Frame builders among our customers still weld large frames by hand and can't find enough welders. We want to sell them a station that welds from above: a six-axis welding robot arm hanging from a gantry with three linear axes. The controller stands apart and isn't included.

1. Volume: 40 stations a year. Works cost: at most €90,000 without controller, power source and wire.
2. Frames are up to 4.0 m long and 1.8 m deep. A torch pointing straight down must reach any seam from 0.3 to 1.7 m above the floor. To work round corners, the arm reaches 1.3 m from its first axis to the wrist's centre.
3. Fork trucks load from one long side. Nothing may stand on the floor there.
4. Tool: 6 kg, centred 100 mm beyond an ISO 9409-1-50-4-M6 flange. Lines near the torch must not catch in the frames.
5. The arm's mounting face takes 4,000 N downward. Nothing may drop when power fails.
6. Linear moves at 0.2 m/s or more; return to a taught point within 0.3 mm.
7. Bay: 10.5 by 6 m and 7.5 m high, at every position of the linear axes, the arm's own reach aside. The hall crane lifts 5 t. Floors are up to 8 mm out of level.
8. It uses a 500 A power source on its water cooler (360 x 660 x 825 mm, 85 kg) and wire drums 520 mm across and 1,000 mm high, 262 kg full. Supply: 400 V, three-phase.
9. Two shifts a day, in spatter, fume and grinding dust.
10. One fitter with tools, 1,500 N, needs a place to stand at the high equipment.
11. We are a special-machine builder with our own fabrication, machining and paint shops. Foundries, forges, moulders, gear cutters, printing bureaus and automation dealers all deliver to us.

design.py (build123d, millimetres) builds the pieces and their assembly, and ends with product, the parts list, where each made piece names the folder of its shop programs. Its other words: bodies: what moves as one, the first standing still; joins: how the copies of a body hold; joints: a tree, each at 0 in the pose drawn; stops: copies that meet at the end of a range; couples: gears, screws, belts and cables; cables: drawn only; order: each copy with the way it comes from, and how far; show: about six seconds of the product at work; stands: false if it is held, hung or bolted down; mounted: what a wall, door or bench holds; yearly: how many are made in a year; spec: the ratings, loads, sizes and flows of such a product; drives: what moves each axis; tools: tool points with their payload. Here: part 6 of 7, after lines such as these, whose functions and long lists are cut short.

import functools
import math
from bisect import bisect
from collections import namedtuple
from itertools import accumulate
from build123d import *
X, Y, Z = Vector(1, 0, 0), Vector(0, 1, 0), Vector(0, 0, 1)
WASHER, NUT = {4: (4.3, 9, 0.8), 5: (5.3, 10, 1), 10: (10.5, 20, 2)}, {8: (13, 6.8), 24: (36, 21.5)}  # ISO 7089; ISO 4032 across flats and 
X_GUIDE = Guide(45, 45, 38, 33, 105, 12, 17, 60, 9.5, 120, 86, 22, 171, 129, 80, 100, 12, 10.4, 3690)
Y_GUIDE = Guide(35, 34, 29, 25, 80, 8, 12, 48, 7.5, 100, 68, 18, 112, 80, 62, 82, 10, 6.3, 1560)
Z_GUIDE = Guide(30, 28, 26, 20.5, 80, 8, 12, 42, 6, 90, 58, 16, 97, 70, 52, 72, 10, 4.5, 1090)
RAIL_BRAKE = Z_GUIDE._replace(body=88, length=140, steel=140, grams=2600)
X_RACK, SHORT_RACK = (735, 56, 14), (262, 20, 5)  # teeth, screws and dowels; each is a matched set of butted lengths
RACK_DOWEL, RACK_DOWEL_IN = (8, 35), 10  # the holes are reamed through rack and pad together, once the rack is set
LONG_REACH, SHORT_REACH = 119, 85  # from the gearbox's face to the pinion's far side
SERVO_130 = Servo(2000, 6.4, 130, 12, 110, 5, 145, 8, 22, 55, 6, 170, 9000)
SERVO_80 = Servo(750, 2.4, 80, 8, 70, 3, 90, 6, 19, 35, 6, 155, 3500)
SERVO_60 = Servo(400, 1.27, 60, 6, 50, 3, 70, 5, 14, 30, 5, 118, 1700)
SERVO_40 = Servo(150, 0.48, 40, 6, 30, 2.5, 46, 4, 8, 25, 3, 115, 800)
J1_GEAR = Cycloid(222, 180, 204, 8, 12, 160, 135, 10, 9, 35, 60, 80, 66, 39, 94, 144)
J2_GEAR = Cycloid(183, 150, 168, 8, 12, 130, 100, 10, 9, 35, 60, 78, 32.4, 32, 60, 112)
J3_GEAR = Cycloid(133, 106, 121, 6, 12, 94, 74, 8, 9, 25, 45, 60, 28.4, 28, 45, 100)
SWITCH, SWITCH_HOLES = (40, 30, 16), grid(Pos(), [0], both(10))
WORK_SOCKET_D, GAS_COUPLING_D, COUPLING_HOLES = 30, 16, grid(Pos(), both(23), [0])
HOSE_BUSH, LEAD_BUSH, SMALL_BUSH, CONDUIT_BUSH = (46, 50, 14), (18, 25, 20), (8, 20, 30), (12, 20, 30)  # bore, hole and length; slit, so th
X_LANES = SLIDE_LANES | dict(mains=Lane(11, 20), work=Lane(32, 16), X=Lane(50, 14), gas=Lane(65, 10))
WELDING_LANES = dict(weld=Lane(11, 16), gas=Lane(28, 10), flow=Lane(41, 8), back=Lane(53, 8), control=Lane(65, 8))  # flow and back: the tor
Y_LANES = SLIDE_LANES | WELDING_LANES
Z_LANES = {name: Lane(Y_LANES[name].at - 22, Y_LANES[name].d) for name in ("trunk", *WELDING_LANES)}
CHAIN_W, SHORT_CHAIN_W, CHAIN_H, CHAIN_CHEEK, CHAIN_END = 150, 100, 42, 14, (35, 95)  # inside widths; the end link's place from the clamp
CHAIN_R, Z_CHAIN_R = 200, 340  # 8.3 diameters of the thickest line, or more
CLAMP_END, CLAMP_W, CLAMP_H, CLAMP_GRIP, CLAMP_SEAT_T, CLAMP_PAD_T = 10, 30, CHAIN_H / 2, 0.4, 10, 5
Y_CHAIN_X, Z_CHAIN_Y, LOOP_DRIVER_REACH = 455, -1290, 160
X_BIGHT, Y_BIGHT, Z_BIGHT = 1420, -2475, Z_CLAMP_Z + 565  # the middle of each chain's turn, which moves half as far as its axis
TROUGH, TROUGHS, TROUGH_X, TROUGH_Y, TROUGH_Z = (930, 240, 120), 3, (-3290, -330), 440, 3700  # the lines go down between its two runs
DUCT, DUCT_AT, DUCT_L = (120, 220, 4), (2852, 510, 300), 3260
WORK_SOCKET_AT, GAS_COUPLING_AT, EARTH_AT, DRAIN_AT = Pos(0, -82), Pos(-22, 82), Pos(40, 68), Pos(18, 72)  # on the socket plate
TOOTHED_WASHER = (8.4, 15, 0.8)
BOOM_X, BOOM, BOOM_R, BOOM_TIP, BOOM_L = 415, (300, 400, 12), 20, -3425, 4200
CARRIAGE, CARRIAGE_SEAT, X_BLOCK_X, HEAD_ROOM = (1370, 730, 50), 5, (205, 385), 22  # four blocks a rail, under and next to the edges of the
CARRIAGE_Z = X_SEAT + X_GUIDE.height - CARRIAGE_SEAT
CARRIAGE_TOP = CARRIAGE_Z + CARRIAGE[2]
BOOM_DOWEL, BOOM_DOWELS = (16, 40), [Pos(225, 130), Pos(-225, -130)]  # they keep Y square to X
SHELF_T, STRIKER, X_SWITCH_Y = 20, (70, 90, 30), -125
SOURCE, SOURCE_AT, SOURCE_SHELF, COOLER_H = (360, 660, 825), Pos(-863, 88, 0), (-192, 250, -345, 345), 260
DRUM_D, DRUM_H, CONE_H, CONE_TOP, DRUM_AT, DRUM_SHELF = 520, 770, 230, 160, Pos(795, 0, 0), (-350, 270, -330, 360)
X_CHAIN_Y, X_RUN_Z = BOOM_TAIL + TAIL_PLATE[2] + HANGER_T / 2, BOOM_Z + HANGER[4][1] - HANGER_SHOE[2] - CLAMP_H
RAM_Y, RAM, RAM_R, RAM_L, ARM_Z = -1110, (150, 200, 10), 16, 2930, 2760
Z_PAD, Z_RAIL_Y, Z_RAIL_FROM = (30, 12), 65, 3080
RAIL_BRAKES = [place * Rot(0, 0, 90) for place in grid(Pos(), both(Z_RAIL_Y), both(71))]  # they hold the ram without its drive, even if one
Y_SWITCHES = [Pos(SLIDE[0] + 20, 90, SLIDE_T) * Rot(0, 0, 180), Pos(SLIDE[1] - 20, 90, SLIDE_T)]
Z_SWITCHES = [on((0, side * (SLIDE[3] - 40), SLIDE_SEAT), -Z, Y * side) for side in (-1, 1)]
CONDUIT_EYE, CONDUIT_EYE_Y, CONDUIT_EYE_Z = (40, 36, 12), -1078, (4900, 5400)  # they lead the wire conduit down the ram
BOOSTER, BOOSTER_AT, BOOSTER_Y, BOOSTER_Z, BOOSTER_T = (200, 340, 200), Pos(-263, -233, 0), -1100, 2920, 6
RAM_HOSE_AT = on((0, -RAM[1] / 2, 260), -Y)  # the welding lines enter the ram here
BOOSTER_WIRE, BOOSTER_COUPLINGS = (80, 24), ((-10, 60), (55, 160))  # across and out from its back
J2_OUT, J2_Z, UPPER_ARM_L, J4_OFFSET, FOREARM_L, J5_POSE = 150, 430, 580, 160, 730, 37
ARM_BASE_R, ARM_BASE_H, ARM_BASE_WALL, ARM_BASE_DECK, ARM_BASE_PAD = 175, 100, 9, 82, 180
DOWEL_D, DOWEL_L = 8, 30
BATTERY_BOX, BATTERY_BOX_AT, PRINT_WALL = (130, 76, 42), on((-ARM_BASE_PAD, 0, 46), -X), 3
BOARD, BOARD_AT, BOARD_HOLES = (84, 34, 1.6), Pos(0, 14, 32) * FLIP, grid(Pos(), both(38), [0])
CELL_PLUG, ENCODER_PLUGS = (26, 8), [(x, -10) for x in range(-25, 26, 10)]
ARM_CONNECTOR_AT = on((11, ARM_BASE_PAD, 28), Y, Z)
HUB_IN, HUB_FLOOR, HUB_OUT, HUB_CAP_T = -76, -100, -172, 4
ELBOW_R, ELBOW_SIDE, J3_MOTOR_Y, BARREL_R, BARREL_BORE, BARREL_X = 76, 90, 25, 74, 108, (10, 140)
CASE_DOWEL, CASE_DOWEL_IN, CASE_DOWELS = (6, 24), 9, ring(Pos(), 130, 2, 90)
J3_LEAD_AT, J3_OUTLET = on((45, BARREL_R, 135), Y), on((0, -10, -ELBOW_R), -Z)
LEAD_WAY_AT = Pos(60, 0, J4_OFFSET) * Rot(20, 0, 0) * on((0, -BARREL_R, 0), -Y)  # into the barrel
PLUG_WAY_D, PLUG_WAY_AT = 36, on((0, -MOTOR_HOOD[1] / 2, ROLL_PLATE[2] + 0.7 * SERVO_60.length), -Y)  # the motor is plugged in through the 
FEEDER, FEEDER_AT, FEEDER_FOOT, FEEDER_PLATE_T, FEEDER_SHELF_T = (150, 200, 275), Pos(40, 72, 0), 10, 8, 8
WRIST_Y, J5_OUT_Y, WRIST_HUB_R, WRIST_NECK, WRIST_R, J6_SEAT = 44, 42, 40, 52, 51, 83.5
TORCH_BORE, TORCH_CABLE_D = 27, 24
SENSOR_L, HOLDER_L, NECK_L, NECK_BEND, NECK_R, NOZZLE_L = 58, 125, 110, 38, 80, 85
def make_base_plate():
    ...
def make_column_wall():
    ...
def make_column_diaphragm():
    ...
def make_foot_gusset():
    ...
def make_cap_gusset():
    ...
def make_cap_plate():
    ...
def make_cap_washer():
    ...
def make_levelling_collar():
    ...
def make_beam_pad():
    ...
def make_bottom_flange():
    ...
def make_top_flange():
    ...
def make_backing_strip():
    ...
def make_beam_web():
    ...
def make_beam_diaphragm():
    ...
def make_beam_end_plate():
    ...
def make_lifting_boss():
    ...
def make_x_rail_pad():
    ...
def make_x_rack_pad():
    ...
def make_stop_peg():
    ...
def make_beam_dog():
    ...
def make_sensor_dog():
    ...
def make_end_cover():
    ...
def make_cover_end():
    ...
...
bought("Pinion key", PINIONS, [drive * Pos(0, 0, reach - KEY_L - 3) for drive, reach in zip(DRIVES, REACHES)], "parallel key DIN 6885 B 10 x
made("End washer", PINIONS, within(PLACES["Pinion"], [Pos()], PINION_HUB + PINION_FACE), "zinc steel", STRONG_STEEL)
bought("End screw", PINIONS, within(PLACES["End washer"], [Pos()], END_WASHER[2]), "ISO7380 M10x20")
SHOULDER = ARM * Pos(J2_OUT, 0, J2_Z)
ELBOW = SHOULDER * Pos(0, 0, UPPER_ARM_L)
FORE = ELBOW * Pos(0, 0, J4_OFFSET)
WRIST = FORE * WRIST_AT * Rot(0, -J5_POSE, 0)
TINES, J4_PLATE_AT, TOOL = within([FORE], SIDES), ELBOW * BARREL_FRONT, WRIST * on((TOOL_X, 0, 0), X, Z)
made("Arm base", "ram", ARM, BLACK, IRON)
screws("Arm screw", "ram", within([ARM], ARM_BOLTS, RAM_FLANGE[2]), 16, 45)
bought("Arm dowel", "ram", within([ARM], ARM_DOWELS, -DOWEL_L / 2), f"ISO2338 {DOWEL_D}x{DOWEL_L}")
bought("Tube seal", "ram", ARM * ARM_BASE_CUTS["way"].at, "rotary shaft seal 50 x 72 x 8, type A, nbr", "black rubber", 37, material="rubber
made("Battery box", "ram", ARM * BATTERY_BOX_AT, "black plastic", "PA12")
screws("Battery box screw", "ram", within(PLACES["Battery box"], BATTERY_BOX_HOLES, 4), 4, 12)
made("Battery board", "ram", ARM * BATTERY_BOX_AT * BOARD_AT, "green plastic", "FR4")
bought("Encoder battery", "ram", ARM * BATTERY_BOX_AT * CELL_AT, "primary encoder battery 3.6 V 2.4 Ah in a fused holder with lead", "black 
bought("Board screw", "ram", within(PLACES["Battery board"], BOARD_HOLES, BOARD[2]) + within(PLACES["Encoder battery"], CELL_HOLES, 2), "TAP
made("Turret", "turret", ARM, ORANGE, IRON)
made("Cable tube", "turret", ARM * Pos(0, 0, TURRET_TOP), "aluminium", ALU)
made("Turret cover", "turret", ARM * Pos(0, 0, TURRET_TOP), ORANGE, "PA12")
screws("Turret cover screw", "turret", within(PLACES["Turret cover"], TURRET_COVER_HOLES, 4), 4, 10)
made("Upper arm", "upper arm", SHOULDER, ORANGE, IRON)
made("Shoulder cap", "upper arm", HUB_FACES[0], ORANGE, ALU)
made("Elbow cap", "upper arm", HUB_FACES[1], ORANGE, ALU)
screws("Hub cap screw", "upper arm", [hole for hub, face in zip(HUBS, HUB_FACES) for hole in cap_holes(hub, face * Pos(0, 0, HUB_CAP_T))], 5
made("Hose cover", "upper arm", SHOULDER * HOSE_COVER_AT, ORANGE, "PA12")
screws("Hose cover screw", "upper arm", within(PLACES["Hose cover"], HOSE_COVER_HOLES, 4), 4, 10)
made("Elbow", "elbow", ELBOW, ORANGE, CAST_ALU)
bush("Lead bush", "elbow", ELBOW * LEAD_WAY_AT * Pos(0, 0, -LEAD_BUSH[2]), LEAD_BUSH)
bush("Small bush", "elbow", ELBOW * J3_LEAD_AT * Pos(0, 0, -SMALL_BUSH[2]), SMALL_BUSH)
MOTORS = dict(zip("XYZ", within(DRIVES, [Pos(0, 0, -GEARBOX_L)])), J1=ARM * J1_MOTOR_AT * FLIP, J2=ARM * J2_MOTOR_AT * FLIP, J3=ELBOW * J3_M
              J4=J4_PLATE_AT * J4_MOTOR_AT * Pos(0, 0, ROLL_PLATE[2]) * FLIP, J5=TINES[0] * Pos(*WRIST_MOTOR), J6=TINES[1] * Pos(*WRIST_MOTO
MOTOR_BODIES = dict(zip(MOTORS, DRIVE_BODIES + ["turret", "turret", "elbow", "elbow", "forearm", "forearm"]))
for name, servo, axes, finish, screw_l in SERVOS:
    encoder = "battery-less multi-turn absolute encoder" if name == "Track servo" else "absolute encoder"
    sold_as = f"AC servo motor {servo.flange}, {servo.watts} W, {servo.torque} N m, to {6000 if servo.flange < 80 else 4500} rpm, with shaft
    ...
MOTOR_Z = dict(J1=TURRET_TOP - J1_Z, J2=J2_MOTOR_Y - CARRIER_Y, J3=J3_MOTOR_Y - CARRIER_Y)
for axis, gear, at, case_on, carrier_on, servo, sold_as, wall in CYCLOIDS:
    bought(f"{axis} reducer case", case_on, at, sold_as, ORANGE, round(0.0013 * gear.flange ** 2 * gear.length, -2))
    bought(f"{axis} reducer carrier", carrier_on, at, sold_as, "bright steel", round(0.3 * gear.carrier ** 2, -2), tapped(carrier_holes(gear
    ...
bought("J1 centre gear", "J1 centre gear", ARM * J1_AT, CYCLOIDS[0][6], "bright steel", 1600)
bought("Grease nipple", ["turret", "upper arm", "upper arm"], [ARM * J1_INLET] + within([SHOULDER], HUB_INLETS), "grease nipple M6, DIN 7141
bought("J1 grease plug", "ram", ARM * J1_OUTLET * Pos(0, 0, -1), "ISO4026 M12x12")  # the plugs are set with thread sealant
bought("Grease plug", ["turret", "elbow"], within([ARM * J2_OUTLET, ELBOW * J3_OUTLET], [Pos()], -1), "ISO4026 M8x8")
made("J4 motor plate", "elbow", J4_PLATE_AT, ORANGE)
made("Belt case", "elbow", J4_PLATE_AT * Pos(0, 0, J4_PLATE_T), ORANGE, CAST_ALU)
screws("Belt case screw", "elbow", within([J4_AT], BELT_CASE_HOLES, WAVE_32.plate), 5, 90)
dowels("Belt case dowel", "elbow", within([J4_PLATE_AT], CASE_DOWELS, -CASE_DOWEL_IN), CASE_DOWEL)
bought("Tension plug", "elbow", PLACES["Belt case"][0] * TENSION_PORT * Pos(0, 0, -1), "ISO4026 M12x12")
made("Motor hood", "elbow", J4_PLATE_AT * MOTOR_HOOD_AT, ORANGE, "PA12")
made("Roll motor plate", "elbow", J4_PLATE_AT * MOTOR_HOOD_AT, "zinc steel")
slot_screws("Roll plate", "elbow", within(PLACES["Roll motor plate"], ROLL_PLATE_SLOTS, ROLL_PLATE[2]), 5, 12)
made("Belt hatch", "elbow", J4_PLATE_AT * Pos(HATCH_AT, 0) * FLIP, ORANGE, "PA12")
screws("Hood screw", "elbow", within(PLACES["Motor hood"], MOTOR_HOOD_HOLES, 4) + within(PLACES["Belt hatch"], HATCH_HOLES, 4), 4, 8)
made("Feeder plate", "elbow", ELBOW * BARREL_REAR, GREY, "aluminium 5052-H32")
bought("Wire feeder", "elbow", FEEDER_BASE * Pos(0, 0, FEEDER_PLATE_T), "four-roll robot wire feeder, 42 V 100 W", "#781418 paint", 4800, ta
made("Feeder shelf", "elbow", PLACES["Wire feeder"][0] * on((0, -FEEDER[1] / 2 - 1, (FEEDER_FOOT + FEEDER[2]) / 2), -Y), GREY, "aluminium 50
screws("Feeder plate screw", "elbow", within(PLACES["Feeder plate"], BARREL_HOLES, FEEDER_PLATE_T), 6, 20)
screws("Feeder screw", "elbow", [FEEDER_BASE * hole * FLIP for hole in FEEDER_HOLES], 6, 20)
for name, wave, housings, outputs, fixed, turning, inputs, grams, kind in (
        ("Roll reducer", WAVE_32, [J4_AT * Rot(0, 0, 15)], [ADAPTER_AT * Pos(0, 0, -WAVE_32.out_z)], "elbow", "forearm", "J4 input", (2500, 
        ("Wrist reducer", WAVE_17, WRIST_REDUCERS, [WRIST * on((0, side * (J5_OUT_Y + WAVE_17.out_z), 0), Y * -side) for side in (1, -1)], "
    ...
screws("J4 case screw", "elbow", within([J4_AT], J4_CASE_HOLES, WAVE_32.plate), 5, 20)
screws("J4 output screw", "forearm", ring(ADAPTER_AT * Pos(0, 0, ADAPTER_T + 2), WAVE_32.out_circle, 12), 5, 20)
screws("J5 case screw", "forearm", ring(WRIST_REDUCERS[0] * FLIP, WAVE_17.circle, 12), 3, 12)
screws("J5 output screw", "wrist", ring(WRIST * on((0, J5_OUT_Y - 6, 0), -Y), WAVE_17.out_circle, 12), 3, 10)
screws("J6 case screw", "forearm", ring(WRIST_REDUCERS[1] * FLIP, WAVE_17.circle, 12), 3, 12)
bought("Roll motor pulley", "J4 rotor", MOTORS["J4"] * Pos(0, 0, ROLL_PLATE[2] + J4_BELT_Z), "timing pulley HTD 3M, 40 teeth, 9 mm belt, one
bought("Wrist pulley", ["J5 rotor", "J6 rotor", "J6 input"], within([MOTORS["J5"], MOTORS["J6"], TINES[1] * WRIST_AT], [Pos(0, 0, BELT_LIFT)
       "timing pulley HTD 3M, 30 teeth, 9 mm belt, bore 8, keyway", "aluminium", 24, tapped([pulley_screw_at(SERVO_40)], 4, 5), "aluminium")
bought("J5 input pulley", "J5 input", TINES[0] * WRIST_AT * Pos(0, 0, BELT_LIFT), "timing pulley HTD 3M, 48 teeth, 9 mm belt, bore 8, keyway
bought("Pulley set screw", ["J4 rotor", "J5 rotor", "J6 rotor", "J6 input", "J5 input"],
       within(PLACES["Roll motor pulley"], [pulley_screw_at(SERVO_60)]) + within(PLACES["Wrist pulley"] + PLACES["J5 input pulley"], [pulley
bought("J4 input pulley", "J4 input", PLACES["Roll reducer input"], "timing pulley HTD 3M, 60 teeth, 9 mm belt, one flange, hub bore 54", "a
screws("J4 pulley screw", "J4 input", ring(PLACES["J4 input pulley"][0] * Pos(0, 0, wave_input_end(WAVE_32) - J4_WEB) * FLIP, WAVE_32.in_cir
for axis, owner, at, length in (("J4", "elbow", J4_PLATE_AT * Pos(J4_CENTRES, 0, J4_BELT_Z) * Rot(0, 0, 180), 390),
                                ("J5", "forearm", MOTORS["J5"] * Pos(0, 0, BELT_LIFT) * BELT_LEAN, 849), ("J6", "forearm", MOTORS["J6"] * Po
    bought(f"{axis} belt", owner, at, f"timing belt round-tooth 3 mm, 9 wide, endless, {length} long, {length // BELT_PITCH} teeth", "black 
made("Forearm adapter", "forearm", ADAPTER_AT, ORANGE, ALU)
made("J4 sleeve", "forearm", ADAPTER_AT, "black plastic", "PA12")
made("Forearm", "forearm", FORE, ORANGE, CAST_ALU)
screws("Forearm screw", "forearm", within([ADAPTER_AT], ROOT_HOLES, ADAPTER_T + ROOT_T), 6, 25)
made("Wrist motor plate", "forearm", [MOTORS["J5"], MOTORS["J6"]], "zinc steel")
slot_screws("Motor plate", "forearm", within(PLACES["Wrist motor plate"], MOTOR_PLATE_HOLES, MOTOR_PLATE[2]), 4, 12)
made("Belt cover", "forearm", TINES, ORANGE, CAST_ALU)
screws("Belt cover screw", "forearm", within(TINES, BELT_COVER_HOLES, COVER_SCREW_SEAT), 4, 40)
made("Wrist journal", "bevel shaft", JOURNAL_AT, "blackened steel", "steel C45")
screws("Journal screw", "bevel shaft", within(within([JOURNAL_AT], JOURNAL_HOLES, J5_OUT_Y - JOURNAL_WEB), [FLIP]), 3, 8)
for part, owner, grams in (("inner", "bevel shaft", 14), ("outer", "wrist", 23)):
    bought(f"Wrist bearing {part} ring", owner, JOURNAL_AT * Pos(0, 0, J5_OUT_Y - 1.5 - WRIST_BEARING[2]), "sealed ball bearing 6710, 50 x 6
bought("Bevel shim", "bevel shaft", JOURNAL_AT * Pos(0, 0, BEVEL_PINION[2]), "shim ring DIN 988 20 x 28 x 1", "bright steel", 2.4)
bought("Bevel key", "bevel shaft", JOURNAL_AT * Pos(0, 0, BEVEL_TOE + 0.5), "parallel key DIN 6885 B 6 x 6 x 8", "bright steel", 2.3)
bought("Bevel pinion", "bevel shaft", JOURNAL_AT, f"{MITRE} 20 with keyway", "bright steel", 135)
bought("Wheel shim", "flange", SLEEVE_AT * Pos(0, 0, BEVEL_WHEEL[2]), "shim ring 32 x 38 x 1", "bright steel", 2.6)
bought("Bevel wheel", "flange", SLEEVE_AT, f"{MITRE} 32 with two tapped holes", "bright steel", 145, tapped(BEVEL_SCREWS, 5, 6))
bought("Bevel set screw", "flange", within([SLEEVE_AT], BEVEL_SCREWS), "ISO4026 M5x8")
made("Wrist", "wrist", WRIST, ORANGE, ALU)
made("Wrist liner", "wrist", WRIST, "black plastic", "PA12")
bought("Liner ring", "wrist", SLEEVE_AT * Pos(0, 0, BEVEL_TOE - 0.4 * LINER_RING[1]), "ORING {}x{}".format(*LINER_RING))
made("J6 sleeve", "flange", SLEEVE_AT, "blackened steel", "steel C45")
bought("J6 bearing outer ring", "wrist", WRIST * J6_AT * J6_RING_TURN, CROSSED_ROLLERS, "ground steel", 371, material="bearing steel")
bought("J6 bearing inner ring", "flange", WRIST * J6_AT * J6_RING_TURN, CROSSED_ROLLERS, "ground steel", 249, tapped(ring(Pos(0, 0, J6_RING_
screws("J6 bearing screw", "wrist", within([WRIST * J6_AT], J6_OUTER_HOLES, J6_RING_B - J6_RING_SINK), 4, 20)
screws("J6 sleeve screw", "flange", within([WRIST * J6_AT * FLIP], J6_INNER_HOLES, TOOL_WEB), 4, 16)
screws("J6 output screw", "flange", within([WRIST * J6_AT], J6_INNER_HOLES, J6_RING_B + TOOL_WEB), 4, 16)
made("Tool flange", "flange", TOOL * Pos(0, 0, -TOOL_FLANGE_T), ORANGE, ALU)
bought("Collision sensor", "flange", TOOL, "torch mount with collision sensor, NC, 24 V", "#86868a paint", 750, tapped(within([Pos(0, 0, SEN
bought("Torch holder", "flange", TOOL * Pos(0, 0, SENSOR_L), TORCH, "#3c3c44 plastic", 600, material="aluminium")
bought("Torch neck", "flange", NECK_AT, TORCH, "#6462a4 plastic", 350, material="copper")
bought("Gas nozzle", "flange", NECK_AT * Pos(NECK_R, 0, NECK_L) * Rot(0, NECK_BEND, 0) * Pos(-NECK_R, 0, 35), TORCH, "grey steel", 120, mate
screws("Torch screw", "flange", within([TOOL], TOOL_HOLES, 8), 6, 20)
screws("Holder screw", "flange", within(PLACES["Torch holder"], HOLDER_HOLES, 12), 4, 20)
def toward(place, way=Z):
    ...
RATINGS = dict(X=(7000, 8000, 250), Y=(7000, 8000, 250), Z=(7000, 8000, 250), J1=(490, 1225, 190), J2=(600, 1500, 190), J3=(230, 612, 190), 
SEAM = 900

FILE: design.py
SHOW = [
    {"move": {"X": -1500, "Y": -1100, "Z": -350, "J1": 60, "J2": 20, "J3": -25, "J4": 25, "J5": 10, "J6": -30}, "seconds": 2},
    {"move": {"X": -1500 + SEAM}, "seconds": 1.5, "steady": True},
    {"move": {"X": 1000, "Y": -1600, "J1": -115, "J2": 35, "J3": -45, "J4": -35, "J5": -15, "J6": 60}, "seconds": 2},
    {"move": {axis: 0 for axis in RATINGS}, "seconds": 1.5},
]

# ======== Cables

WORLD, SHEATH, HOSE = Pos(), "#8c8c92 plastic", "black rubber"
BOX, HOOD, SOURCE_BACK = ARM * BATTERY_BOX_AT, PLACES["Motor hood"][0], SOURCE_AT.position.Y + SOURCE[1] / 2
LAY_R, PACK_R, CONDUIT_D, CONDUIT_R = 100, 80, 10, 300  # bends of the fixed runs, of the arm's pack and of the wire conduit
FEED_Z, LOWER_Z = (clamp.position.Z + CLAMP_H for clamp in CLAMPS[:2])
BOOM_RUN_Z, SLIDE_RUN_Z = BOOM_CLAMPS[0].position.Z + CLAMP_H, BOOM_CLAMPS[2].position.Z - CLAMP_H
UP_X, DOWN_X = SHORT_CLAMPS[0].position.X + CLAMP_H, SHORT_CLAMPS[1].position.X - CLAMP_H
BACK_Y, BACK_Z, OVER_Z, DUCT_RUN_X = 640, 3950, 4620, -66  # behind the carriage, over the boom's tail, and in the ram's duct
TRUNK_BEND_Z, BOOSTER_BEND_Z = 3200, 3080  # where the lines leave the ram; those to the booster stay under the canopy with the ram right up
PACK = dict(harness=(11, 0), weld=(-13.5, 0), gas=(-7, 13), flow=(-3.5, -9), back=(-9, -15.5), control=(1, -17.5))  # each line's place in J1's tube


def corners_of(legs):
    """legs: (body, frame, corner, corner, ...); a corner's fourth number is the radius of its bend."""
    return zip(*[(owner, (frame * Pos(*corner[:3])).position, corner[3:]) for owner, frame, *points in legs for corner in points])


def cable(d, *legs, finish=SHEATH):
    """Corners without a radius are rounded to four diameters and a half; all only as far as there is room."""
    owners, corners, radii = corners_of(legs)
    runs = [b - a for a, b in zip(corners, corners[1:])]
    wanted = [0, *(max((*r, 4.5 * d)[0] * math.tan(math.radians(a.get_angle(b)) / 2), d) for r, a, b in zip(radii[1:], runs, runs[1:])), 0]
    share = [min(1, 0.98 * run.length / (a + b)) if a + b else 1 for run, a, b in zip(runs, wanted, wanted[1:])]
    through = [(owners[0], corners[0], runs[0])]
    for k, (before, after) in enumerate(zip(runs, runs[1:])):
        cut = wanted[k + 1] * min(share[k:k + 2])
        through += [(owners[k + 1], corners[k + 1] + run.normalized() * way, run) for run, way in ((before, -cut), (after, cut))]
    through.append((owners[-1], corners[-1], runs[-1]))
    return {"d": d, "finish": finish, "through": [[owner, [round(v, 2) for v in at], [round(v, 4) for v in run.normalized()]] for owner, at, run in through]}


def abreast(lane, owner, *turns):
    """One line of several that lie side by side. turns: (corner of their middle, the way across them[, radius])."""
    return owner, WORLD, *[(*(Vector(middle) + Vector(across) * lane.at), *(radius or [LAY_R])) for middle, across, *radius in turns]


def packed(line, *legs):
    """One line of the arm's round pack, whose middle leaves J1's tube along the legs."""
    owners, corners, _ = corners_of(legs)
    ways, offset, out = [(b - a).normalized() for a, b in zip(corners, corners[1:])], Vector(toward(ARM, Vector(PACK[line]))), []
    for owner, corner, before, after in zip(owners, corners, ways[:1] + ways, ways + ways[-1:]):
        mitre, inward = before + after, after - before * after.dot(before)
        radius = PACK_R - (offset.dot(inward.normalized()) if inward.length > 0.01 else 0)
        offset -= before * (offset.dot(mitre) / before.dot(mitre))
        out.append((owner, WORLD, (*(corner + offset), radius)))
        offset -= after * offset.dot(after)
    return out[1:]


def socket(axis, servo, stand_off):
    return MOTOR_BODIES[axis], MOTORS[axis], *[(servo.flange * 2 / 3 + out, 0, -0.7 * servo.length) for out in (stand_off, 0)]


def x_chain(line, start):
    """From a place on the socket plate up the duct, along the trough, down to the X chain, and from its moving end to the carriage's back."""
    lane, turn, (x, y, z) = X_LANES[line], X_BIGHT + CHAIN_R, PLACES["Entry frame"][0].position
    return (("frame", SOCKET_FACE * start, (0, 0, -55), (0, 0, -200)),
            abreast(lane, "frame", ((x + 30 * (line == "gas"), y, z - 2500), Y), ((x, y, z - 300), Y), ((x, y, FEED_Z), Y), ((x - 170, TROUGH_Y, FEED_Z), Y), ((-440, TROUGH_Y, FEED_Z), Y), ((-440, TROUGH_Y, LOWER_Z), (-0.87, 0.5)),
                    ((-235, X_CHAIN_Y, LOWER_Z), (-0.58, 1)), ((turn, X_CHAIN_Y, LOWER_Z), Y, CHAIN_R)),
            abreast(lane, "carriage", ((turn, X_CHAIN_Y, X_RUN_Z), Y, CHAIN_R), ((-720, X_CHAIN_Y, X_RUN_Z), Y), ((-720, X_CHAIN_Y, BACK_Z), (0.7, 0.7)), ((-565, BACK_Y, BACK_Z), (0.41, 1))))


def y_chain(line):
    """Over the boom's tail, along its top and round the Y chain."""
    lane, radius = Y_LANES[line], (SLIDE_RUN_Z - BOOM_RUN_Z) / 2
    return (abreast(lane, "carriage", ((Y_CHAIN_X, BACK_Y, OVER_Z), X + Y), ((Y_CHAIN_X, 380, OVER_Z), X), ((Y_CHAIN_X, 120, BOOM_RUN_Z), X), ((Y_CHAIN_X, Y_BIGHT - radius, BOOM_RUN_Z), X, radius)),
            abreast(lane, "slide", ((Y_CHAIN_X, Y_BIGHT - radius, SLIDE_RUN_Z), X, radius)))


def rising(line, x, z):
    return abreast(X_LANES[line], "carriage", ((x, BACK_Y, BACK_Z), Y), ((x, BACK_Y, z), Y))


def to_the_slide(line, pin):
    return *x_chain(line, Pos(-30, pin)), rising(line, 60, OVER_Z), *y_chain(line)


def dropping(line, y, z):
    return abreast(Y_LANES[line], "slide", ((Y_CHAIN_X, y, SLIDE_RUN_Z), X), ((Y_CHAIN_X, y, z), X))


def z_chain(line, bend_z):
    """Under the chain plate to the guide's back, over the Z chain's arch, and down through the ram's duct."""
    lane, radius, slant = Z_LANES[line], (UP_X - DOWN_X) / 2, (0.5, -0.87)
    return (("slide", WORLD, (Y_CHAIN_X + Y_LANES[line].at, Z_CHAIN_Y - lane.at, SLIDE_RUN_Z, 82 - lane.at / 2)),
            abreast(lane, "slide", ((UP_X, Z_CHAIN_Y, SLIDE_RUN_Z - 15), -Y), ((UP_X, Z_CHAIN_Y, Z_BIGHT + radius), -Y, radius)),
            abreast(lane, "ram", ((DOWN_X, Z_CHAIN_Y, Z_BIGHT + radius), -Y, radius), ((DOWN_X, Z_CHAIN_Y, 4980), -Y), ((DUCT_RUN_X, RAM_Y, 4620), slant), ((DUCT_RUN_X, RAM_Y, bend_z), slant)))


def to_the_source(line, start, x, z):
    return cable(X_LANES[line].d, *x_chain(line, start), rising(line, x, z), ("carriage", WORLD, (x, SOURCE_BACK, z)))


def to_the_booster(line):
    lane, (x, z) = WELDING_LANES[line], (a + b for a, b in zip(BOOSTER_COUPLINGS[0], PACK[line]))
    return cable(lane.d, abreast(lane, "carriage", ((-420, SOURCE_BACK, OVER_Z), -X), ((-420, BACK_Y, OVER_Z), Y - X)), *y_chain(line), *z_chain(line, BOOSTER_BEND_Z),
                 ("ram", BOOSTER_TOP, (x, 90 - PACK[line][0], z), (x, 0, z)))


def along_the_arm(line, *legs):
    """Through J1's hollow shaft, across the shoulder's cap and under the hose cover."""
    y = HUB_OUT - 24
    return packed(line, ("ram", ARM, (0, 0, 170)), ("turret", ARM, (0, 0, 338), (-15, y - 10, 338), (J2_OUT, y - 10, 338)), ("upper arm", SHOULDER, (0, y - 10, 40), (0, y, 95), (0, y, 470)), *legs)


def to_the_feeder(line):
    x, z = BOOSTER_COUPLINGS[1]
    above = packed(line, ("ram", ARM, (0, 0, 170), (0, 0, 60)), ("ram", RAM_AT * RAM_HOSE_AT, (0, 0, -RAM[1] / 2), (0, 0, 130)), ("ram", BOOSTER_TOP, (x, 147, z), (x, 0, z)))
    return cable(WELDING_LANES[line].d, *above[::-1], *along_the_arm(line, ("elbow", ELBOW, (0, -210, 30), (-50, -220, 290), (-50, -FEEDER[0] / 2 - FEEDER_AT.position.X, 290))), finish=HOSE)


def conduit(*legs):
    return cable(CONDUIT_D, *[(owner, frame, *[(*corner, CONDUIT_R) for corner in corners]) for owner, frame, *corners in legs])


def into_the_barrel(turn):
    """From the harness's end into the elbow's barrel; turn: its place round the bush's bore, in degrees."""
    x, y = 4 * math.cos(math.radians(turn)), 4 * math.sin(math.radians(turn))
    return ("elbow", HOOD * PLUG_WAY_AT, HARNESS_END), ("elbow", ELBOW * LEAD_WAY_AT, (x, y, 25), (x, y, -42))


def grease_line(block):
    """To the block's free end."""
    (x0, y0, top), (x, y, _), z = PLACES["Lubricator"][0].position, block.position, CARRIAGE_Z - 8
    way = math.copysign(1, (x - BOOM_X) * (abs(x - BOOM_X) - sum(X_BLOCK_X) / 2))
    end = x + way * X_GUIDE.length / 2
    return cable(4, ("carriage", WORLD, (x0, y0, top), (x0, y0, z), (end + way * 90, y0, z), (end + way * 90, y, z), (end, y, z)))


# Supply rails; the first four come from the controller's cabinet, each behind its own breaker, through Trunk connector-1 and -2:
#   servo power    400 V 3-phase through the safety contactors to nine drivers; 18 A peak for each 2 kW motor, 8 A for J3, 4 A for J4, 2 A for J5 and J6
#   24 V DC 20 A   brakes (0.9 A at most each, released by their driver's brake output), rail brakes (1 A each), overtravel sensors, collision sensor, stop button
#   5 V DC 2 A     encoders, each from its driver; those of X, Y and Z count their turns without a battery
#   400 V 40 A     welding power source
#   42 V DC 6 A    from the power source: booster and wire feeder
#   40 V 500 A     from the power source (350 A without pause, on 70 mm2): torch, and back from the work through the work lead's socket
#   3.6 V          from the fused encoder battery through the battery board: the arm's six encoders while the controller is off
# X, Y and Z motor, brake and encoder: drivers 7 to 9, by cables 1 to 3 (4 x 2.5 mm2, two pairs). Six overtravel sensors: safety inputs 1 to 6, by cable 4 and its spurs 5 to 10.
# Stop button: both channels of the safety relay, which drops the contactors and with them the brakes, by cable 11. The gate of the user's fence, which also shuts off ladder, racks and pinions, is in the same loop.
# J1 to J6 motor, brake and encoder: drivers 1 to 6, by trunk 12 to Trunk connector-3 on the arm's base, harness 13, and its plugged leads 14 to 19.
# Power source: mains and control 20, gas 21, work lead 22. From it to the booster's couplings: welding lead 23 (70 mm2), gas 24, water flow 25 and return 26, 42 V and control 27; on to the wire feeder: 28 to 32.
# Wire: conduit 33 hangs from the mast to the ram and runs down it to the booster; conduit 34 hangs round the arm to the wire feeder, with slack for J1 to J3.
# Torch and collision sensor (safety input 7): torch cable 35, with the current on a water-cooled 25 mm2 braid inside its 12 mm return hose, flow and gas hoses and the wire's liner of 6 each, and a 3 mm pair.
# Battery: lead 36 to its board, leads 37 to 42 to the encoders' pins. Rail brakes: the safety relay's brake output, by two cores of 2.5 mm2 in cable 4, its spurs 43 and 44, and leads 45 and 46 from brake to brake.
# Earth: lead 47 (16 mm2) from the mains connector's earth contact to the frame's own screw; each moving body up to the forearm by the earth core of the motor or connector that it carries.
# Grease: lines 48 to 55 to the X blocks; the other blocks and the racks are greased by hand.
SENSOR_NODE, SENSOR_Y, SENSOR_Z = (130, 340, 32), BACK_Y + X_LANES["sensors"].at, CARRIAGE_TOP - SWITCH[2] / 2
BOOSTER_TOP, HARNESS_END = PLACES["Booster feeder"][0] * Pos(0, BOOSTER[1] / 2 + 16), (0, 0, 45)
CONDUIT_X, DRUM_TOP = PLACES["Conduit eye"][0].position.X, PLACES["Wire drum"][0] * Pos(0, 0, DRUM_H + CONE_H)
CABLES = [
    cable(X_LANES["X"].d, *x_chain("X", Pos(-30, -27)), rising("X", -170, 4314), ("carriage", WORLD, (-170, -130, 4314)), socket("X", SERVO_130, 89)),
    cable(X_LANES["Y"].d, *to_the_slide("Y", 27), dropping("Y", -820, 4640), socket("Y", SERVO_130, 327)),
    cable(X_LANES["Z"].d, *to_the_slide("Z", 13), dropping("Z", -680, 4640), ("slide", WORLD, (-100, -680, 4640)), socket("Z", SERVO_130, 73)),
    cable(X_LANES["sensors"].d, *to_the_slide("sensors", 2), dropping("sensors", -980, 4620), ("slide", SLIDE_AT, SENSOR_NODE)),
    cable(5, ("carriage", WORLD, (-490, SENSOR_Y, BACK_Z + 4), (-490, SENSOR_Y, SENSOR_Z), (-490, X_SWITCH_Y, SENSOR_Z), (-600, X_SWITCH_Y, SENSOR_Z))),
    cable(5, ("carriage", WORLD, (-80, SENSOR_Y, BACK_Z + 4), (-80, SENSOR_Y, SENSOR_Z), (-80, 480, SENSOR_Z), (1150, 480, SENSOR_Z), (1150, X_SWITCH_Y, SENSOR_Z), (1440, X_SWITCH_Y, SENSOR_Z))),
    *[cable(5, ("slide", SLIDE_AT, SENSOR_NODE, (SENSOR_NODE[0], 71, SENSOR_NODE[2]), ((switch * Pos(-90, 0)).position.X, 71, SENSOR_NODE[2])),
            ("slide", SLIDE_AT * switch, (-55, 0, 7), (-SWITCH[0] / 2, 0, 7))) for switch in Y_SWITCHES],  # between the heads of the rail brakes' screws
    *[cable(5, ("slide", SLIDE_AT, SENSOR_NODE, (SENSOR_NODE[0], 310, -5), (SENSOR_NODE[0], 0.61 * switch.position.Y, -5), (0, 0.61 * switch.position.Y, -5)), ("slide", SLIDE_AT * switch, (-SWITCH[0] / 2, 0, 7.5)))
      for switch in Z_SWITCHES],
    cable(6, ("frame", DUCT_FOOT, (20, -25, 47), (16, 0, 1000), (DUCT[0] / 2 - 22, 0, 1000))),
    cable(X_LANES["trunk"].d, *to_the_slide("trunk", -11), *z_chain("trunk", TRUNK_BEND_Z), ("ram", ARM * ARM_CONNECTOR_AT, (-330, 120, 30), (-150, 0, 30), (-21, 0, 30))),
    cable(22, ("ram", ARM * ARM_CONNECTOR_AT, (-4, 0, -55), (-4, 0, -ARM_BASE_PAD, 66)), *along_the_arm("harness", ("elbow", ELBOW, (3, -253, -34))),
          ("elbow", HOOD * PLUG_WAY_AT, (0, 0, 150), HARNESS_END), finish=HOSE),
    cable(10, ("turret", ARM, (11, 6, 275), (11, 140, 369)), socket("J1", SERVO_130, 53), finish=HOSE),
    cable(10, ("turret", ARM, (11, 4, 290)), socket("J2", SERVO_130, 53), finish=HOSE),
    cable(6, *into_the_barrel(240), ("elbow", ELBOW * J3_LEAD_AT, (0, 0, -70), (0, 0, 59.5)), socket("J3", SERVO_80, 62), finish=HOSE),
    cable(6, ("elbow", HOOD * PLUG_WAY_AT, HARNESS_END), socket("J4", SERVO_60, 20), finish=HOSE),

    *[cable(6, *into_the_barrel(turn), ("elbow", FORE, (120, -12, z)), ("forearm", FORE, (262, -12, z), (288, y, 8 * z)),
            ("forearm", MOTORS[axis], (-40, 0, -SERVO_40.length - 4.5), (-8, 0, -SERVO_40.length - 4.5)), finish=HOSE)
      for axis, turn, y, z in (("J5", 0, -25, -3.2), ("J6", 120, -4, 3.2))],
    to_the_source("mains", Pos(30, -15), -380, 4400), to_the_source("gas", GAS_COUPLING_AT, -300, 4500), to_the_source("work", WORK_SOCKET_AT, -340, 4450),
    *map(to_the_booster, WELDING_LANES), *map(to_the_feeder, WELDING_LANES),
    conduit(("carriage", DRUM_TOP, (0, 0, 0), (0, 0, 584), (0, -760, 584), (-250, -760, -270)),
            ("ram", WORLD, (60, -430, 4815), (CONDUIT_X, -430, 5730), (CONDUIT_X, CONDUIT_EYE_Y, 5730), (CONDUIT_X, CONDUIT_EYE_Y, 3220)),
            ("ram", BOOSTER_TOP, (BOOSTER_WIRE[0], 130, BOOSTER_WIRE[1]), (BOOSTER_WIRE[0], 0, BOOSTER_WIRE[1]))),
    conduit(("ram", PLACES["Booster feeder"][0] * Pos(BOOSTER_WIRE[0], -BOOSTER[1] / 2 - 16, BOOSTER_WIRE[1]), (0, 0, 0), (0, -280, 0)), ("turret", ARM, (230, 620, 640), (-620, 450, 900)),
            ("elbow", FORE, (-700, 0, 0), (BARREL_X[0] - FEEDER_PLATE_T - FEEDER_FOOT - FEEDER[2] - 16, 0, 0))),
    cable(TORCH_CABLE_D, ("elbow", FORE, (32, 0, 0), (110, 3.5, 0)), ("forearm", FORE, (280, 3.5, 0), (456, 0, 0, 75), (477, 0, 130, 75), (609, 0, 130, 75)),  # the wave in the fork is the slack for R 72 at both ends of J5
          ("wrist", WRIST, (-113, 0, 0, 75), (J6_SEAT, 0, 0)), ("flange", TOOL, (0, 0, SENSOR_L - 4)), finish=HOSE),
    cable(2, ("ram", BOX, (26, -20, 14), (26, -20, 5)), ("ram", BOX * BOARD_AT, (*CELL_PLUG, 27), (*CELL_PLUG, BOARD[2])), finish=HOSE),
    *[cable(2, ("ram", BOX * BOARD_AT, (x, y, BOARD[2]), (x, y, 16)), ("ram", BOX, (x / 3, 4, 4), (x / 3, 4, -60)), ("ram", ARM * ARM_CONNECTOR_AT, (x / 3, -24, -90), (x / 3, -24, -55)), finish=HOSE)
      for x, y in ENCODER_PLUGS],
    *[cable(5, ("slide", SLIDE_AT, SENSOR_NODE, (x, 310, -11), (x, brake.position.Y, -11), (brake.position.X + RAIL_BRAKE.width / 2, brake.position.Y, -11)))
      for brake, x in zip(RAIL_BRAKES[2:], (SENSOR_NODE[0] + 11, SENSOR_NODE[0] + 5))],
    *[cable(5, ("slide", SLIDE_AT, (Z_RAIL_Y - RAIL_BRAKE.width / 2, brake.position.Y, -11), (brake.position.X + RAIL_BRAKE.width / 2, brake.position.Y, -11))) for brake in RAIL_BRAKES[:2]],
    cable(7, ("frame", PLACES["Earth lug"][0], (23.5, 0, 3.8), (55, 0, 3.8), (55, 0, 60)), ("frame", SOCKET_FACE * DRAIN_AT, (0, 0, 60), (0, 0, -85)),
          ("frame", PLACES["Trunk connector"][1], (0, 25, -85), (0, 25, -55)), finish="#78b428 plastic"),
    *[grease_line(block) for block in PLACES["X block"]],
]


def placed(name, piece):
    return [place * piece for place in PLACES[name]]


if __name__ == "__main__":
    assembly = Compound(children=[
        *placed("Base plate", make_base_plate()),  # Base plate
        *placed("Column wall", make_column_wall()),  # Column wall
        *placed("Column diaphragm", make_column_diaphragm()),  # Column diaphragm
        *placed("Foot gusset", make_foot_gusset()),  # Foot gusset
        *placed("Cap gusset", make_cap_gusset()),  # Cap gusset
        *placed("Cap plate", make_cap_plate()),  # Cap plate
        *placed("Levelling collar", make_levelling_collar()),  # Levelling collar
        *placed("Levelling screw", make_hex_bolt(16, 100)),  # Levelling screw
        *placed("Cap washer", make_cap_washer()),  # Cap washer
        *placed("Cap bolt", make_hex_bolt(24, 150)),  # Cap bolt
        *placed("Cap nut", make_nut(24)),  # Cap nut
        *placed("Beam pad", make_beam_pad()),  # Beam pad
        *placed("Bottom flange", make_bottom_flange()),  # Bottom flange
        *placed("Top flange", make_top_flange()),  # Top flange
        *placed("Backing strip", make_backing_strip()),  # Backing strip
        *placed("Beam web", make_beam_web()),  # Beam web
        *placed("Beam diaphragm", make_beam_diaphragm()),  # Beam diaphragm
        *placed("Beam end plate", make_beam_end_plate()),  # Beam end plate
        *placed("Lifting boss", make_lifting_boss()),  # Lifting boss
        *placed("End cover", make_end_cover()),  # End cover
        *placed("Cover end", make_cover_end()),  # Cover end
        *placed("Cover floor", make_cover_floor()),  # Cover floor
        *placed("Cover foot", make_cover_foot()),  # Cover foot
        *placed("Cover gusset", make_cover_gusset()),  # Cover gusset
        *placed("Cover rib", make_cover_rib()),  # Cover rib
        *placed("Cover joist", make_cover_joist()),  # Cover joist
        *placed("End cover screw", make_cap_screw(10, 30)),  # End cover screw
        *placed("Tray", make_tray()),  # Tray
        *placed("Tray end", make_tray_end()),  # Tray end
        *placed("Trough", make_trough()),  # Trough
        *placed("Trough inlet", make_trough_inlet()),  # Trough inlet
        *placed("Inlet end", make_inlet_end()),  # Inlet end
        *placed("Edge guard", make_edge_guard()),  # Edge guard
        *placed("Tray arm", make_tray_arm()),  # Tray arm
        *placed("Tray hanger", make_tray_hanger()),  # Tray hanger
        *placed("Tray screw", make_cap_screw(6, 10)),  # Tray screw
        *placed("Trough arm", make_trough_arm()),  # Trough arm
        *placed("Trough screw", make_cap_screw(6, 10)),  # Trough screw
        *placed("Riser duct", make_riser_duct()),  # Riser duct
        *placed("Duct lid", make_duct_lid()),  # Duct lid
        *placed("Entry frame", make_entry_frame()),  # Entry frame
        *placed("Entry frame screw", make_cap_screw(5, 25)),  # Entry frame screw
        *placed("Duct stay", make_duct_stay()),  # Duct stay
        *placed("Socket plate", make_socket_plate()),  # Socket plate
        *placed("Emergency stop", make_stop_button()),  # Emergency stop
        *placed("Emergency stop screw", make_cap_screw(4, 10)),  # Emergency stop screw
        *placed("Work lead socket", make_panel_socket(WORK_SOCKET_D)),  # Work lead socket
        *placed("Gas coupling", make_panel_socket(GAS_COUPLING_D)),  # Gas coupling
        *placed("Coupling screw", make_cap_screw(4, 12)),  # Coupling screw
        *placed("Earth lug", make_earth_lug()),  # Earth lug
        *placed("Earth washer", make_ring(*TOOTHED_WASHER)),  # Earth washer
        *placed("Earth screw", make_cap_screw(8, 12)),  # Earth screw
        *placed("Platform mount", make_platform_mount()),  # Platform mount
        *placed("Platform screw", make_cap_screw(16, 40)),  # Platform screw
        *placed("Platform bearer", make_platform_bearer()),  # Platform bearer
        *placed("Platform joist", make_platform_joist()),  # Platform joist
        *placed("Platform deck", make_platform_deck()),  # Platform deck
        *placed("Front toe board", make_front_toe_board()),  # Front toe board
        *placed("Side toe board", make_side_toe_board()),  # Side toe board
        *placed("Short toe board", make_short_toe_board()),  # Short toe board
        *placed("End toe board", make_end_toe_board()),  # End toe board
        *placed("Platform gusset", make_platform_gusset()),  # Platform gusset
        *placed("Hand rail", make_hand_rail()),  # Hand rail
        *placed("Knee rail", make_knee_rail()),  # Knee rail
        *placed("Short hand rail", make_short_hand_rail()),  # Short hand rail
        *placed("Short knee rail", make_short_knee_rail()),  # Short knee rail
        *placed("Lower post", make_lower_post()),  # Lower post
        *placed("Upper post", make_upper_post()),  # Upper post
        *placed("Ladder foot", make_ladder_foot()),  # Ladder foot
        *placed("Ladder stile", make_ladder_stile()),  # Ladder stile
        *placed("Ladder rung", make_ladder_rung()),  # Ladder rung
        *placed("Ladder stay", make_ladder_stay()),  # Ladder stay
        *placed("Cage hoop", make_cage_hoop()),  # Cage hoop
        *placed("Cage bar", make_cage_bar()),  # Cage bar
        *placed("Carriage plate", make_carriage_plate()),  # Carriage plate
        *placed("Jack block", make_jack_block()),  # Jack block
        *placed("Jack screw", make_hex_bolt(8, 35)),  # Jack screw
        *placed("Jack nut", make_nut(8)),  # Jack nut
        *placed("Source shelf", make_source_shelf()),  # Source shelf
        *placed("Drum shelf", make_drum_shelf()),  # Drum shelf
        *placed("Shelf screw", make_cap_screw(12, 35)),  # Shelf screw
        *placed("Striker", make_striker()),  # Striker
        *placed("Power source", make_power_source()),  # Power source
        *placed("Power source screw", make_cap_screw(12, 35)),  # Power source screw
        *placed("Wire drum", make_wire_drum()),  # Wire drum
        *placed("Drum post", make_drum_post()),  # Drum post
        *placed("Lubricator", make_lubricator()),  # Lubricator
        *placed("Lubricator screw", make_cap_screw(6, 20)),  # Lubricator screw
        *placed("Mast", make_mast()),  # Mast
        *placed("Mast top", make_mast_top()),  # Mast top
        *placed("Mast nut", make_nut(8)),  # Mast nut
        *placed("Mast screw", make_cap_screw(8, 16)),  # Mast screw
        *placed("Mast arm", make_mast_arm()),  # Mast arm
        *placed("Mast strut", make_mast_strut()),  # Mast strut
        *placed("Mast rod", make_mast_rod()),  # Mast rod
        *placed("Conduit hook", make_conduit_hook()),  # Conduit hook
        *placed("Mast gusset", make_mast_gusset()),  # Mast gusset
        *placed("Boom", make_boom()),  # Boom
        *placed("Boom foot", make_boom_foot()),  # Boom foot
        *placed("Boom dowel", make_dowel(*BOOM_DOWEL)),  # Boom dowel
        *placed("Boom screw", make_cap_screw(16, 50)),  # Boom screw
        *placed("Boom gusset", make_boom_gusset()),  # Boom gusset
        *placed("Boom cap", make_boom_cap()),  # Boom cap
        *placed("Boom tail plate", make_boom_tail_plate()),  # Boom tail plate
        *placed("Hanger plate", make_hanger_plate()),  # Hanger plate
        *placed("Hanger post", make_hanger_post()),  # Hanger post
        *placed("Hanger bar", make_hanger_bar()),  # Hanger bar
        *placed("Hanger shoe", make_hanger_shoe()),  # Hanger shoe
        *placed("Hanger screw", make_cap_screw(12, 25)),  # Hanger screw
        *placed("Canopy beam", make_canopy_beam()),  # Canopy beam
        *placed("Canopy rafter", make_canopy_rafter()),  # Canopy rafter
        *placed("Canopy left sheet", make_canopy_left_sheet()),  # Canopy left sheet
        *placed("Canopy right sheet", make_canopy_right_sheet()),  # Canopy right sheet
        *placed("Canopy screw", make_cap_screw(8, 50)),  # Canopy screw
        *placed("Canopy sleeve", make_canopy_sleeve()),  # Canopy sleeve
        *placed("Canopy pad", make_canopy_pad()),  # Canopy pad
        *placed("Slide plate", make_slide_plate()),  # Slide plate
        *placed("Slide cheek", make_slide_cheek()),  # Slide cheek
        *placed("Strike plate", make_strike_plate()),  # Strike plate
        *placed("Post foot", make_post_foot()),  # Post foot
        *placed("Chain post", make_chain_post()),  # Chain post
        *placed("Chain arm", make_chain_arm()),  # Chain arm
        *placed("Chain gusset", make_chain_gusset()),  # Chain gusset
        *placed("Chain plate", make_chain_plate()),  # Chain plate
        *placed("Chain guide", make_chain_guide()),  # Chain guide
        *placed("Ram", make_ram()),  # Ram
        *placed("Ram flange", make_ram_flange()),  # Ram flange
        *placed("Ram cap", make_ram_cap()),  # Ram cap
        *placed("Ram gusset", make_ram_gusset()),  # Ram gusset
        *placed("Ram duct", make_ram_duct()),  # Ram duct
        *placed("Booster foot", make_booster_foot()),  # Booster foot
        *placed("Booster foot screw", make_cap_screw(8, 16)),  # Booster foot screw
        *placed("Booster plate", make_booster_plate()),  # Booster plate
        *placed("Booster rib", make_booster_rib()),  # Booster rib
        *placed("Booster feeder", make_booster()),  # Booster feeder
        *placed("Booster screw", make_cap_screw(6, 16)),  # Booster screw
        *placed("Trunk connector", make_connector()),  # Trunk connector
        *placed("Connector screw", make_cap_screw(4, 12)),  # Connector screw
        *placed("Hose bush", make_bush(HOSE_BUSH)),  # Hose bush
        *placed("Conduit eye", make_conduit_eye()),  # Conduit eye
        *placed("Conduit bush", make_bush(CONDUIT_BUSH)),  # Conduit bush
        *placed("Clamp seat", make_clamp_seat()),  # Clamp seat
        *placed("Chain seat", make_chain_seat()),  # Chain seat
        *placed("Short chain seat", make_short_chain_seat()),  # Short chain seat
        *placed("Loop driver", make_loop_driver()),  # Loop driver
        *placed("Cable clamp", make_cable_clamp()),  # Cable clamp
        *placed("Cable clamp screw", make_cap_screw(6, 55)),  # Cable clamp screw
        *placed("Boom cable clamp", make_boom_cable_clamp()),  # Boom cable clamp
        *placed("Boom cable clamp screw", make_cap_screw(6, 55)),  # Boom cable clamp screw
        *placed("Short cable clamp", make_short_cable_clamp()),  # Short cable clamp
        *placed("Short cable clamp screw", make_cap_screw(6, 55)),  # Short cable clamp screw
        *placed("Clamp pad", make_clamp_pad()),  # Clamp pad
        *placed("X chain", make_chain_end(CHAIN_W)),  # X chain
        *placed("X chain screw", make_cap_screw(6, 50)),  # X chain screw
        *placed("Y chain", make_chain_end(CHAIN_W)),  # Y chain
        *placed("Y chain screw", make_cap_screw(6, 50)),  # Y chain screw
        *placed("Z chain", make_chain_end(SHORT_CHAIN_W)),  # Z chain
        *placed("Z chain screw", make_cap_screw(6, 50)),  # Z chain screw
        *placed("X rail pad", make_x_rail_pad()),  # X rail pad
        *placed("X rail", make_rail(X_GUIDE, 2)),  # X rail
        *placed("X rail screw", make_cap_screw(12, 35)),  # X rail screw
        *placed("X block", make_guide_block(X_GUIDE)),  # X block
        *placed("X block screw", make_cap_screw(12, 60)),  # X block screw
        *placed("X rack", make_rack(*X_RACK)),  # X rack
        *placed("X rack screw", make_cap_screw(8, 30)),  # X rack screw
        *placed("X rack dowel", make_dowel(*RACK_DOWEL)),  # X rack dowel
        *placed("Y rail pad", make_y_rail_pad()),  # Y rail pad
        *placed("Upper Y rail", make_rail(Y_GUIDE)),  # Upper Y rail
        *placed("Y rail", make_rail(Y_GUIDE)),  # Y rail
        *placed("Y rail screw", make_cap_screw(8, 25)),  # Y rail screw
        *placed("Y block", make_guide_block(Y_GUIDE)),  # Y block
        *placed("Y block screw", make_cap_screw(10, 40)),  # Y block screw
        *placed("Y rack", make_rack(*SHORT_RACK)),  # Y rack
        *placed("Y rack screw", make_cap_screw(8, 30)),  # Y rack screw
        *placed("Y rack dowel", make_dowel(*RACK_DOWEL)),  # Y rack dowel
        *placed("Z rail pad", make_z_rail_pad()),  # Z rail pad
        *placed("Z rail", make_rail(Z_GUIDE)),  # Z rail
        *placed("Z rail screw", make_cap_screw(8, 25)),  # Z rail screw
        *placed("Z block", make_guide_block(Z_GUIDE)),  # Z block
        *placed("Z block screw", make_cap_screw(10, 35)),  # Z block screw
        *placed("Rail brake", make_guide_block(RAIL_BRAKE)),  # Rail brake
        *placed("Rail brake screw", make_cap_screw(10, 35)),  # Rail brake screw
        *placed("Z rack", make_rack(*SHORT_RACK)),  # Z rack
        *placed("Z rack screw", make_cap_screw(8, 30)),  # Z rack screw
        *placed("Z rack dowel", make_dowel(*RACK_DOWEL)),  # Z rack dowel
        *placed("X rack pad", make_x_rack_pad()),  # X rack pad
        *placed("Rack pad", make_rack_pad()),  # Rack pad
        *placed("Stop peg", make_stop_peg()),  # Stop peg
        *placed("Buffer", make_buffer()),  # Buffer
        *placed("Limit switch", make_limit_switch()),  # Limit switch
        *placed("Limit switch screw", make_cap_screw(4, 30)),  # Limit switch screw
        *placed("Beam dog", make_beam_dog()),  # Beam dog
        *placed("Sensor dog", make_sensor_dog()),  # Sensor dog
        *placed("Drive plate", make_drive_plate()),  # Drive plate
        *placed("Drive plate washer", make_ring(*WASHER[10])),  # Drive plate washer
        *placed("Drive plate screw", make_cap_screw(10, 30)),  # Drive plate screw
        *placed("Gearbox screw", make_cap_screw(10, 30)),  # Gearbox screw
        *placed("Long gearbox case", make_gearbox_case(LONG_REACH)),  # Long gearbox case
        *placed("Long gearbox output", make_gearbox_output(LONG_REACH)),  # Long gearbox output
        *placed("Long gearbox input", make_gearbox_input()),  # Long gearbox input
        *placed("Short gearbox case", make_gearbox_case(SHORT_REACH)),  # Short gearbox case
        *placed("Short gearbox output", make_gearbox_output(SHORT_REACH)),  # Short gearbox output
        *placed("Short gearbox input", make_gearbox_input()),  # Short gearbox input
        *placed("Pinion", make_pinion()),  # Pinion
        *placed("Pinion key", make_key()),  # Pinion key
        *placed("End washer", make_end_washer()),  # End washer
        *placed("End screw", make_button_screw()),  # End screw
        *placed("Arm base", make_arm_base()),  # Arm base
        *placed("Arm screw", make_cap_screw(16, 45)),  # Arm screw
        *placed("Arm dowel", make_dowel(DOWEL_D, DOWEL_L)),  # Arm dowel
        *placed("Tube seal", make_tube_seal()),  # Tube seal
        *placed("Battery box", make_battery_box()),  # Battery box
        *placed("Battery box screw", make_cap_screw(4, 12)),  # Battery box screw
        *placed("Battery board", make_battery_board()),  # Battery board
        *placed("Encoder battery", make_battery()),  # Encoder battery
        *placed("Board screw", make_tapping_screw()),  # Board screw
        *placed("Turret", make_turret()),  # Turret
        *placed("Cable tube", make_cable_tube()),  # Cable tube
        *placed("Turret cover", make_turret_cover()),  # Turret cover
        *placed("Turret cover screw", make_cap_screw(4, 10)),  # Turret cover screw
        *placed("Upper arm", make_upper_arm()),  # Upper arm
        *placed("Shoulder cap", make_shoulder_cap()),  # Shoulder cap
        *placed("Elbow cap", make_elbow_cap()),  # Elbow cap
        *placed("Hub cap screw", make_cap_screw(5, 12)),  # Hub cap screw
        *placed("Hose cover", make_hose_cover()),  # Hose cover
        *placed("Hose cover screw", make_cap_screw(4, 10)),  # Hose cover screw
        *placed("Elbow", make_elbow()),  # Elbow
        *placed("Lead bush", make_bush(LEAD_BUSH)),  # Lead bush
        *placed("Small bush", make_bush(SMALL_BUSH)),  # Small bush
        *placed("Track servo stator", make_servo_stator(SERVO_130)),  # Track servo stator
        *placed("Track servo rotor", make_servo_rotor(SERVO_130)),  # Track servo rotor
        *placed("Track servo brake", make_servo_brake(SERVO_130)),  # Track servo brake
        *placed("Track servo encoder", make_servo_encoder(SERVO_130)),  # Track servo encoder
        *placed("Track servo screw", make_cap_screw(8, 25)),  # Track servo screw
        *placed("Turret servo stator", make_servo_stator(SERVO_130)),  # Turret servo stator
        *placed("Turret servo rotor", make_servo_rotor(SERVO_130)),  # Turret servo rotor
        *placed("Turret servo brake", make_servo_brake(SERVO_130)),  # Turret servo brake
        *placed("Turret servo encoder", make_servo_encoder(SERVO_130)),  # Turret servo encoder
        *placed("Turret servo screw", make_cap_screw(8, 25)),  # Turret servo screw
        *placed("Elbow servo stator", make_servo_stator(SERVO_80)),  # Elbow servo stator
        *placed("Elbow servo rotor", make_servo_rotor(SERVO_80)),  # Elbow servo rotor
        *placed("Elbow servo brake", make_servo_brake(SERVO_80)),  # Elbow servo brake
        *placed("Elbow servo encoder", make_servo_encoder(SERVO_80)),  # Elbow servo encoder
        *placed("Elbow servo screw", make_cap_screw(6, 20)),  # Elbow servo screw
        *placed("Roll servo stator", make_servo_stator(SERVO_60)),  # Roll servo stator
        *placed("Roll servo rotor", make_servo_rotor(SERVO_60)),  # Roll servo rotor
        *placed("Roll servo brake", make_servo_brake(SERVO_60)),  # Roll servo brake
        *placed("Roll servo encoder", make_servo_encoder(SERVO_60)),  # Roll servo encoder
        *placed("Roll servo screw", make_cap_screw(5, 12)),  # Roll servo screw
        *placed("Wrist servo stator", make_servo_stator(SERVO_40)),  # Wrist servo stator
        *placed("Wrist servo rotor", make_servo_rotor(SERVO_40)),  # Wrist servo rotor
        *placed("Wrist servo brake", make_servo_brake(SERVO_40)),  # Wrist servo brake
        *placed("Wrist servo encoder", make_servo_encoder(SERVO_40)),  # Wrist servo encoder
        *placed("Wrist servo screw", make_cap_screw(4, 10)),  # Wrist servo screw
        *placed("J1 reducer case", make_cycloid_case(J1_GEAR)),  # J1 reducer case
        *placed("J1 reducer carrier", make_cycloid_carrier(J1_GEAR)),  # J1 reducer carrier
        *placed("J1 reducer seal", make_cycloid_seal(J1_GEAR)),  # J1 reducer seal
        *placed("J1 reducer pinion", make_cycloid_pinion(J1_GEAR, SERVO_130, MOTOR_Z["J1"])),  # J1 reducer pinion
        *placed("J1 pinion screw", make_cap_screw(6, 16)),  # J1 pinion screw
        *placed("J1 O-ring", make_o_ring(J1_GEAR.body)),  # J1 O-ring
        *placed("J1 motor O-ring", make_face_ring(SERVO_130)),  # J1 motor O-ring
        *placed("J1 case screw", make_cap_screw(8, 40)),  # J1 case screw
        *placed("J1 carrier screw", make_cap_screw(10, 30)),  # J1 carrier screw
        *placed("J2 reducer case", make_cycloid_case(J2_GEAR)),  # J2 reducer case
        *placed("J2 reducer carrier", make_cycloid_carrier(J2_GEAR)),  # J2 reducer carrier
        *placed("J2 reducer seal", make_cycloid_seal(J2_GEAR)),  # J2 reducer seal
        *placed("J2 reducer pinion", make_cycloid_pinion(J2_GEAR, SERVO_130, MOTOR_Z["J2"])),  # J2 reducer pinion
        *placed("J2 pinion screw", make_cap_screw(6, 20)),  # J2 pinion screw
        *placed("J2 O-ring", make_o_ring(J2_GEAR.body)),  # J2 O-ring
        *placed("J2 motor O-ring", make_face_ring(SERVO_130)),  # J2 motor O-ring
        *placed("J2 case screw", make_cap_screw(8, 40)),  # J2 case screw
        *placed("J2 carrier screw", make_cap_screw(10, 35)),  # J2 carrier screw
        *placed("J3 reducer case", make_cycloid_case(J3_GEAR)),  # J3 reducer case
        *placed("J3 reducer carrier", make_cycloid_carrier(J3_GEAR)),  # J3 reducer carrier
        *placed("J3 reducer seal", make_cycloid_seal(J3_GEAR)),  # J3 reducer seal
        *placed("J3 reducer pinion", make_cycloid_pinion(J3_GEAR, SERVO_80, MOTOR_Z["J3"])),  # J3 reducer pinion
        *placed("J3 pinion screw", make_cap_screw(6, 35)),  # J3 pinion screw
        *placed("J3 O-ring", make_o_ring(J3_GEAR.body)),  # J3 O-ring
        *placed("J3 motor O-ring", make_face_ring(SERVO_80)),  # J3 motor O-ring
        *placed("J3 case screw", make_cap_screw(6, 30)),  # J3 case screw
        *placed("J3 carrier screw", make_cap_screw(8, 35)),  # J3 carrier screw
        *placed("J1 centre gear", make_centre_gear()),  # J1 centre gear
        *placed("Grease nipple", make_grease_nipple()),  # Grease nipple
        *placed("Grease plug", make_set_screw(8, 8)),  # Grease plug
        *placed("J1 grease plug", make_set_screw(12, 12)),  # J1 grease plug
        *placed("J4 motor plate", make_j4_motor_plate()),  # J4 motor plate
        *placed("Belt case", make_belt_case()),  # Belt case
        *placed("Belt case screw", make_cap_screw(5, 90)),  # Belt case screw
        *placed("Belt case dowel", make_dowel(*CASE_DOWEL)),  # Belt case dowel
        *placed("Tension plug", make_set_screw(12, 12)),  # Tension plug
        *placed("Motor hood", make_motor_hood()),  # Motor hood
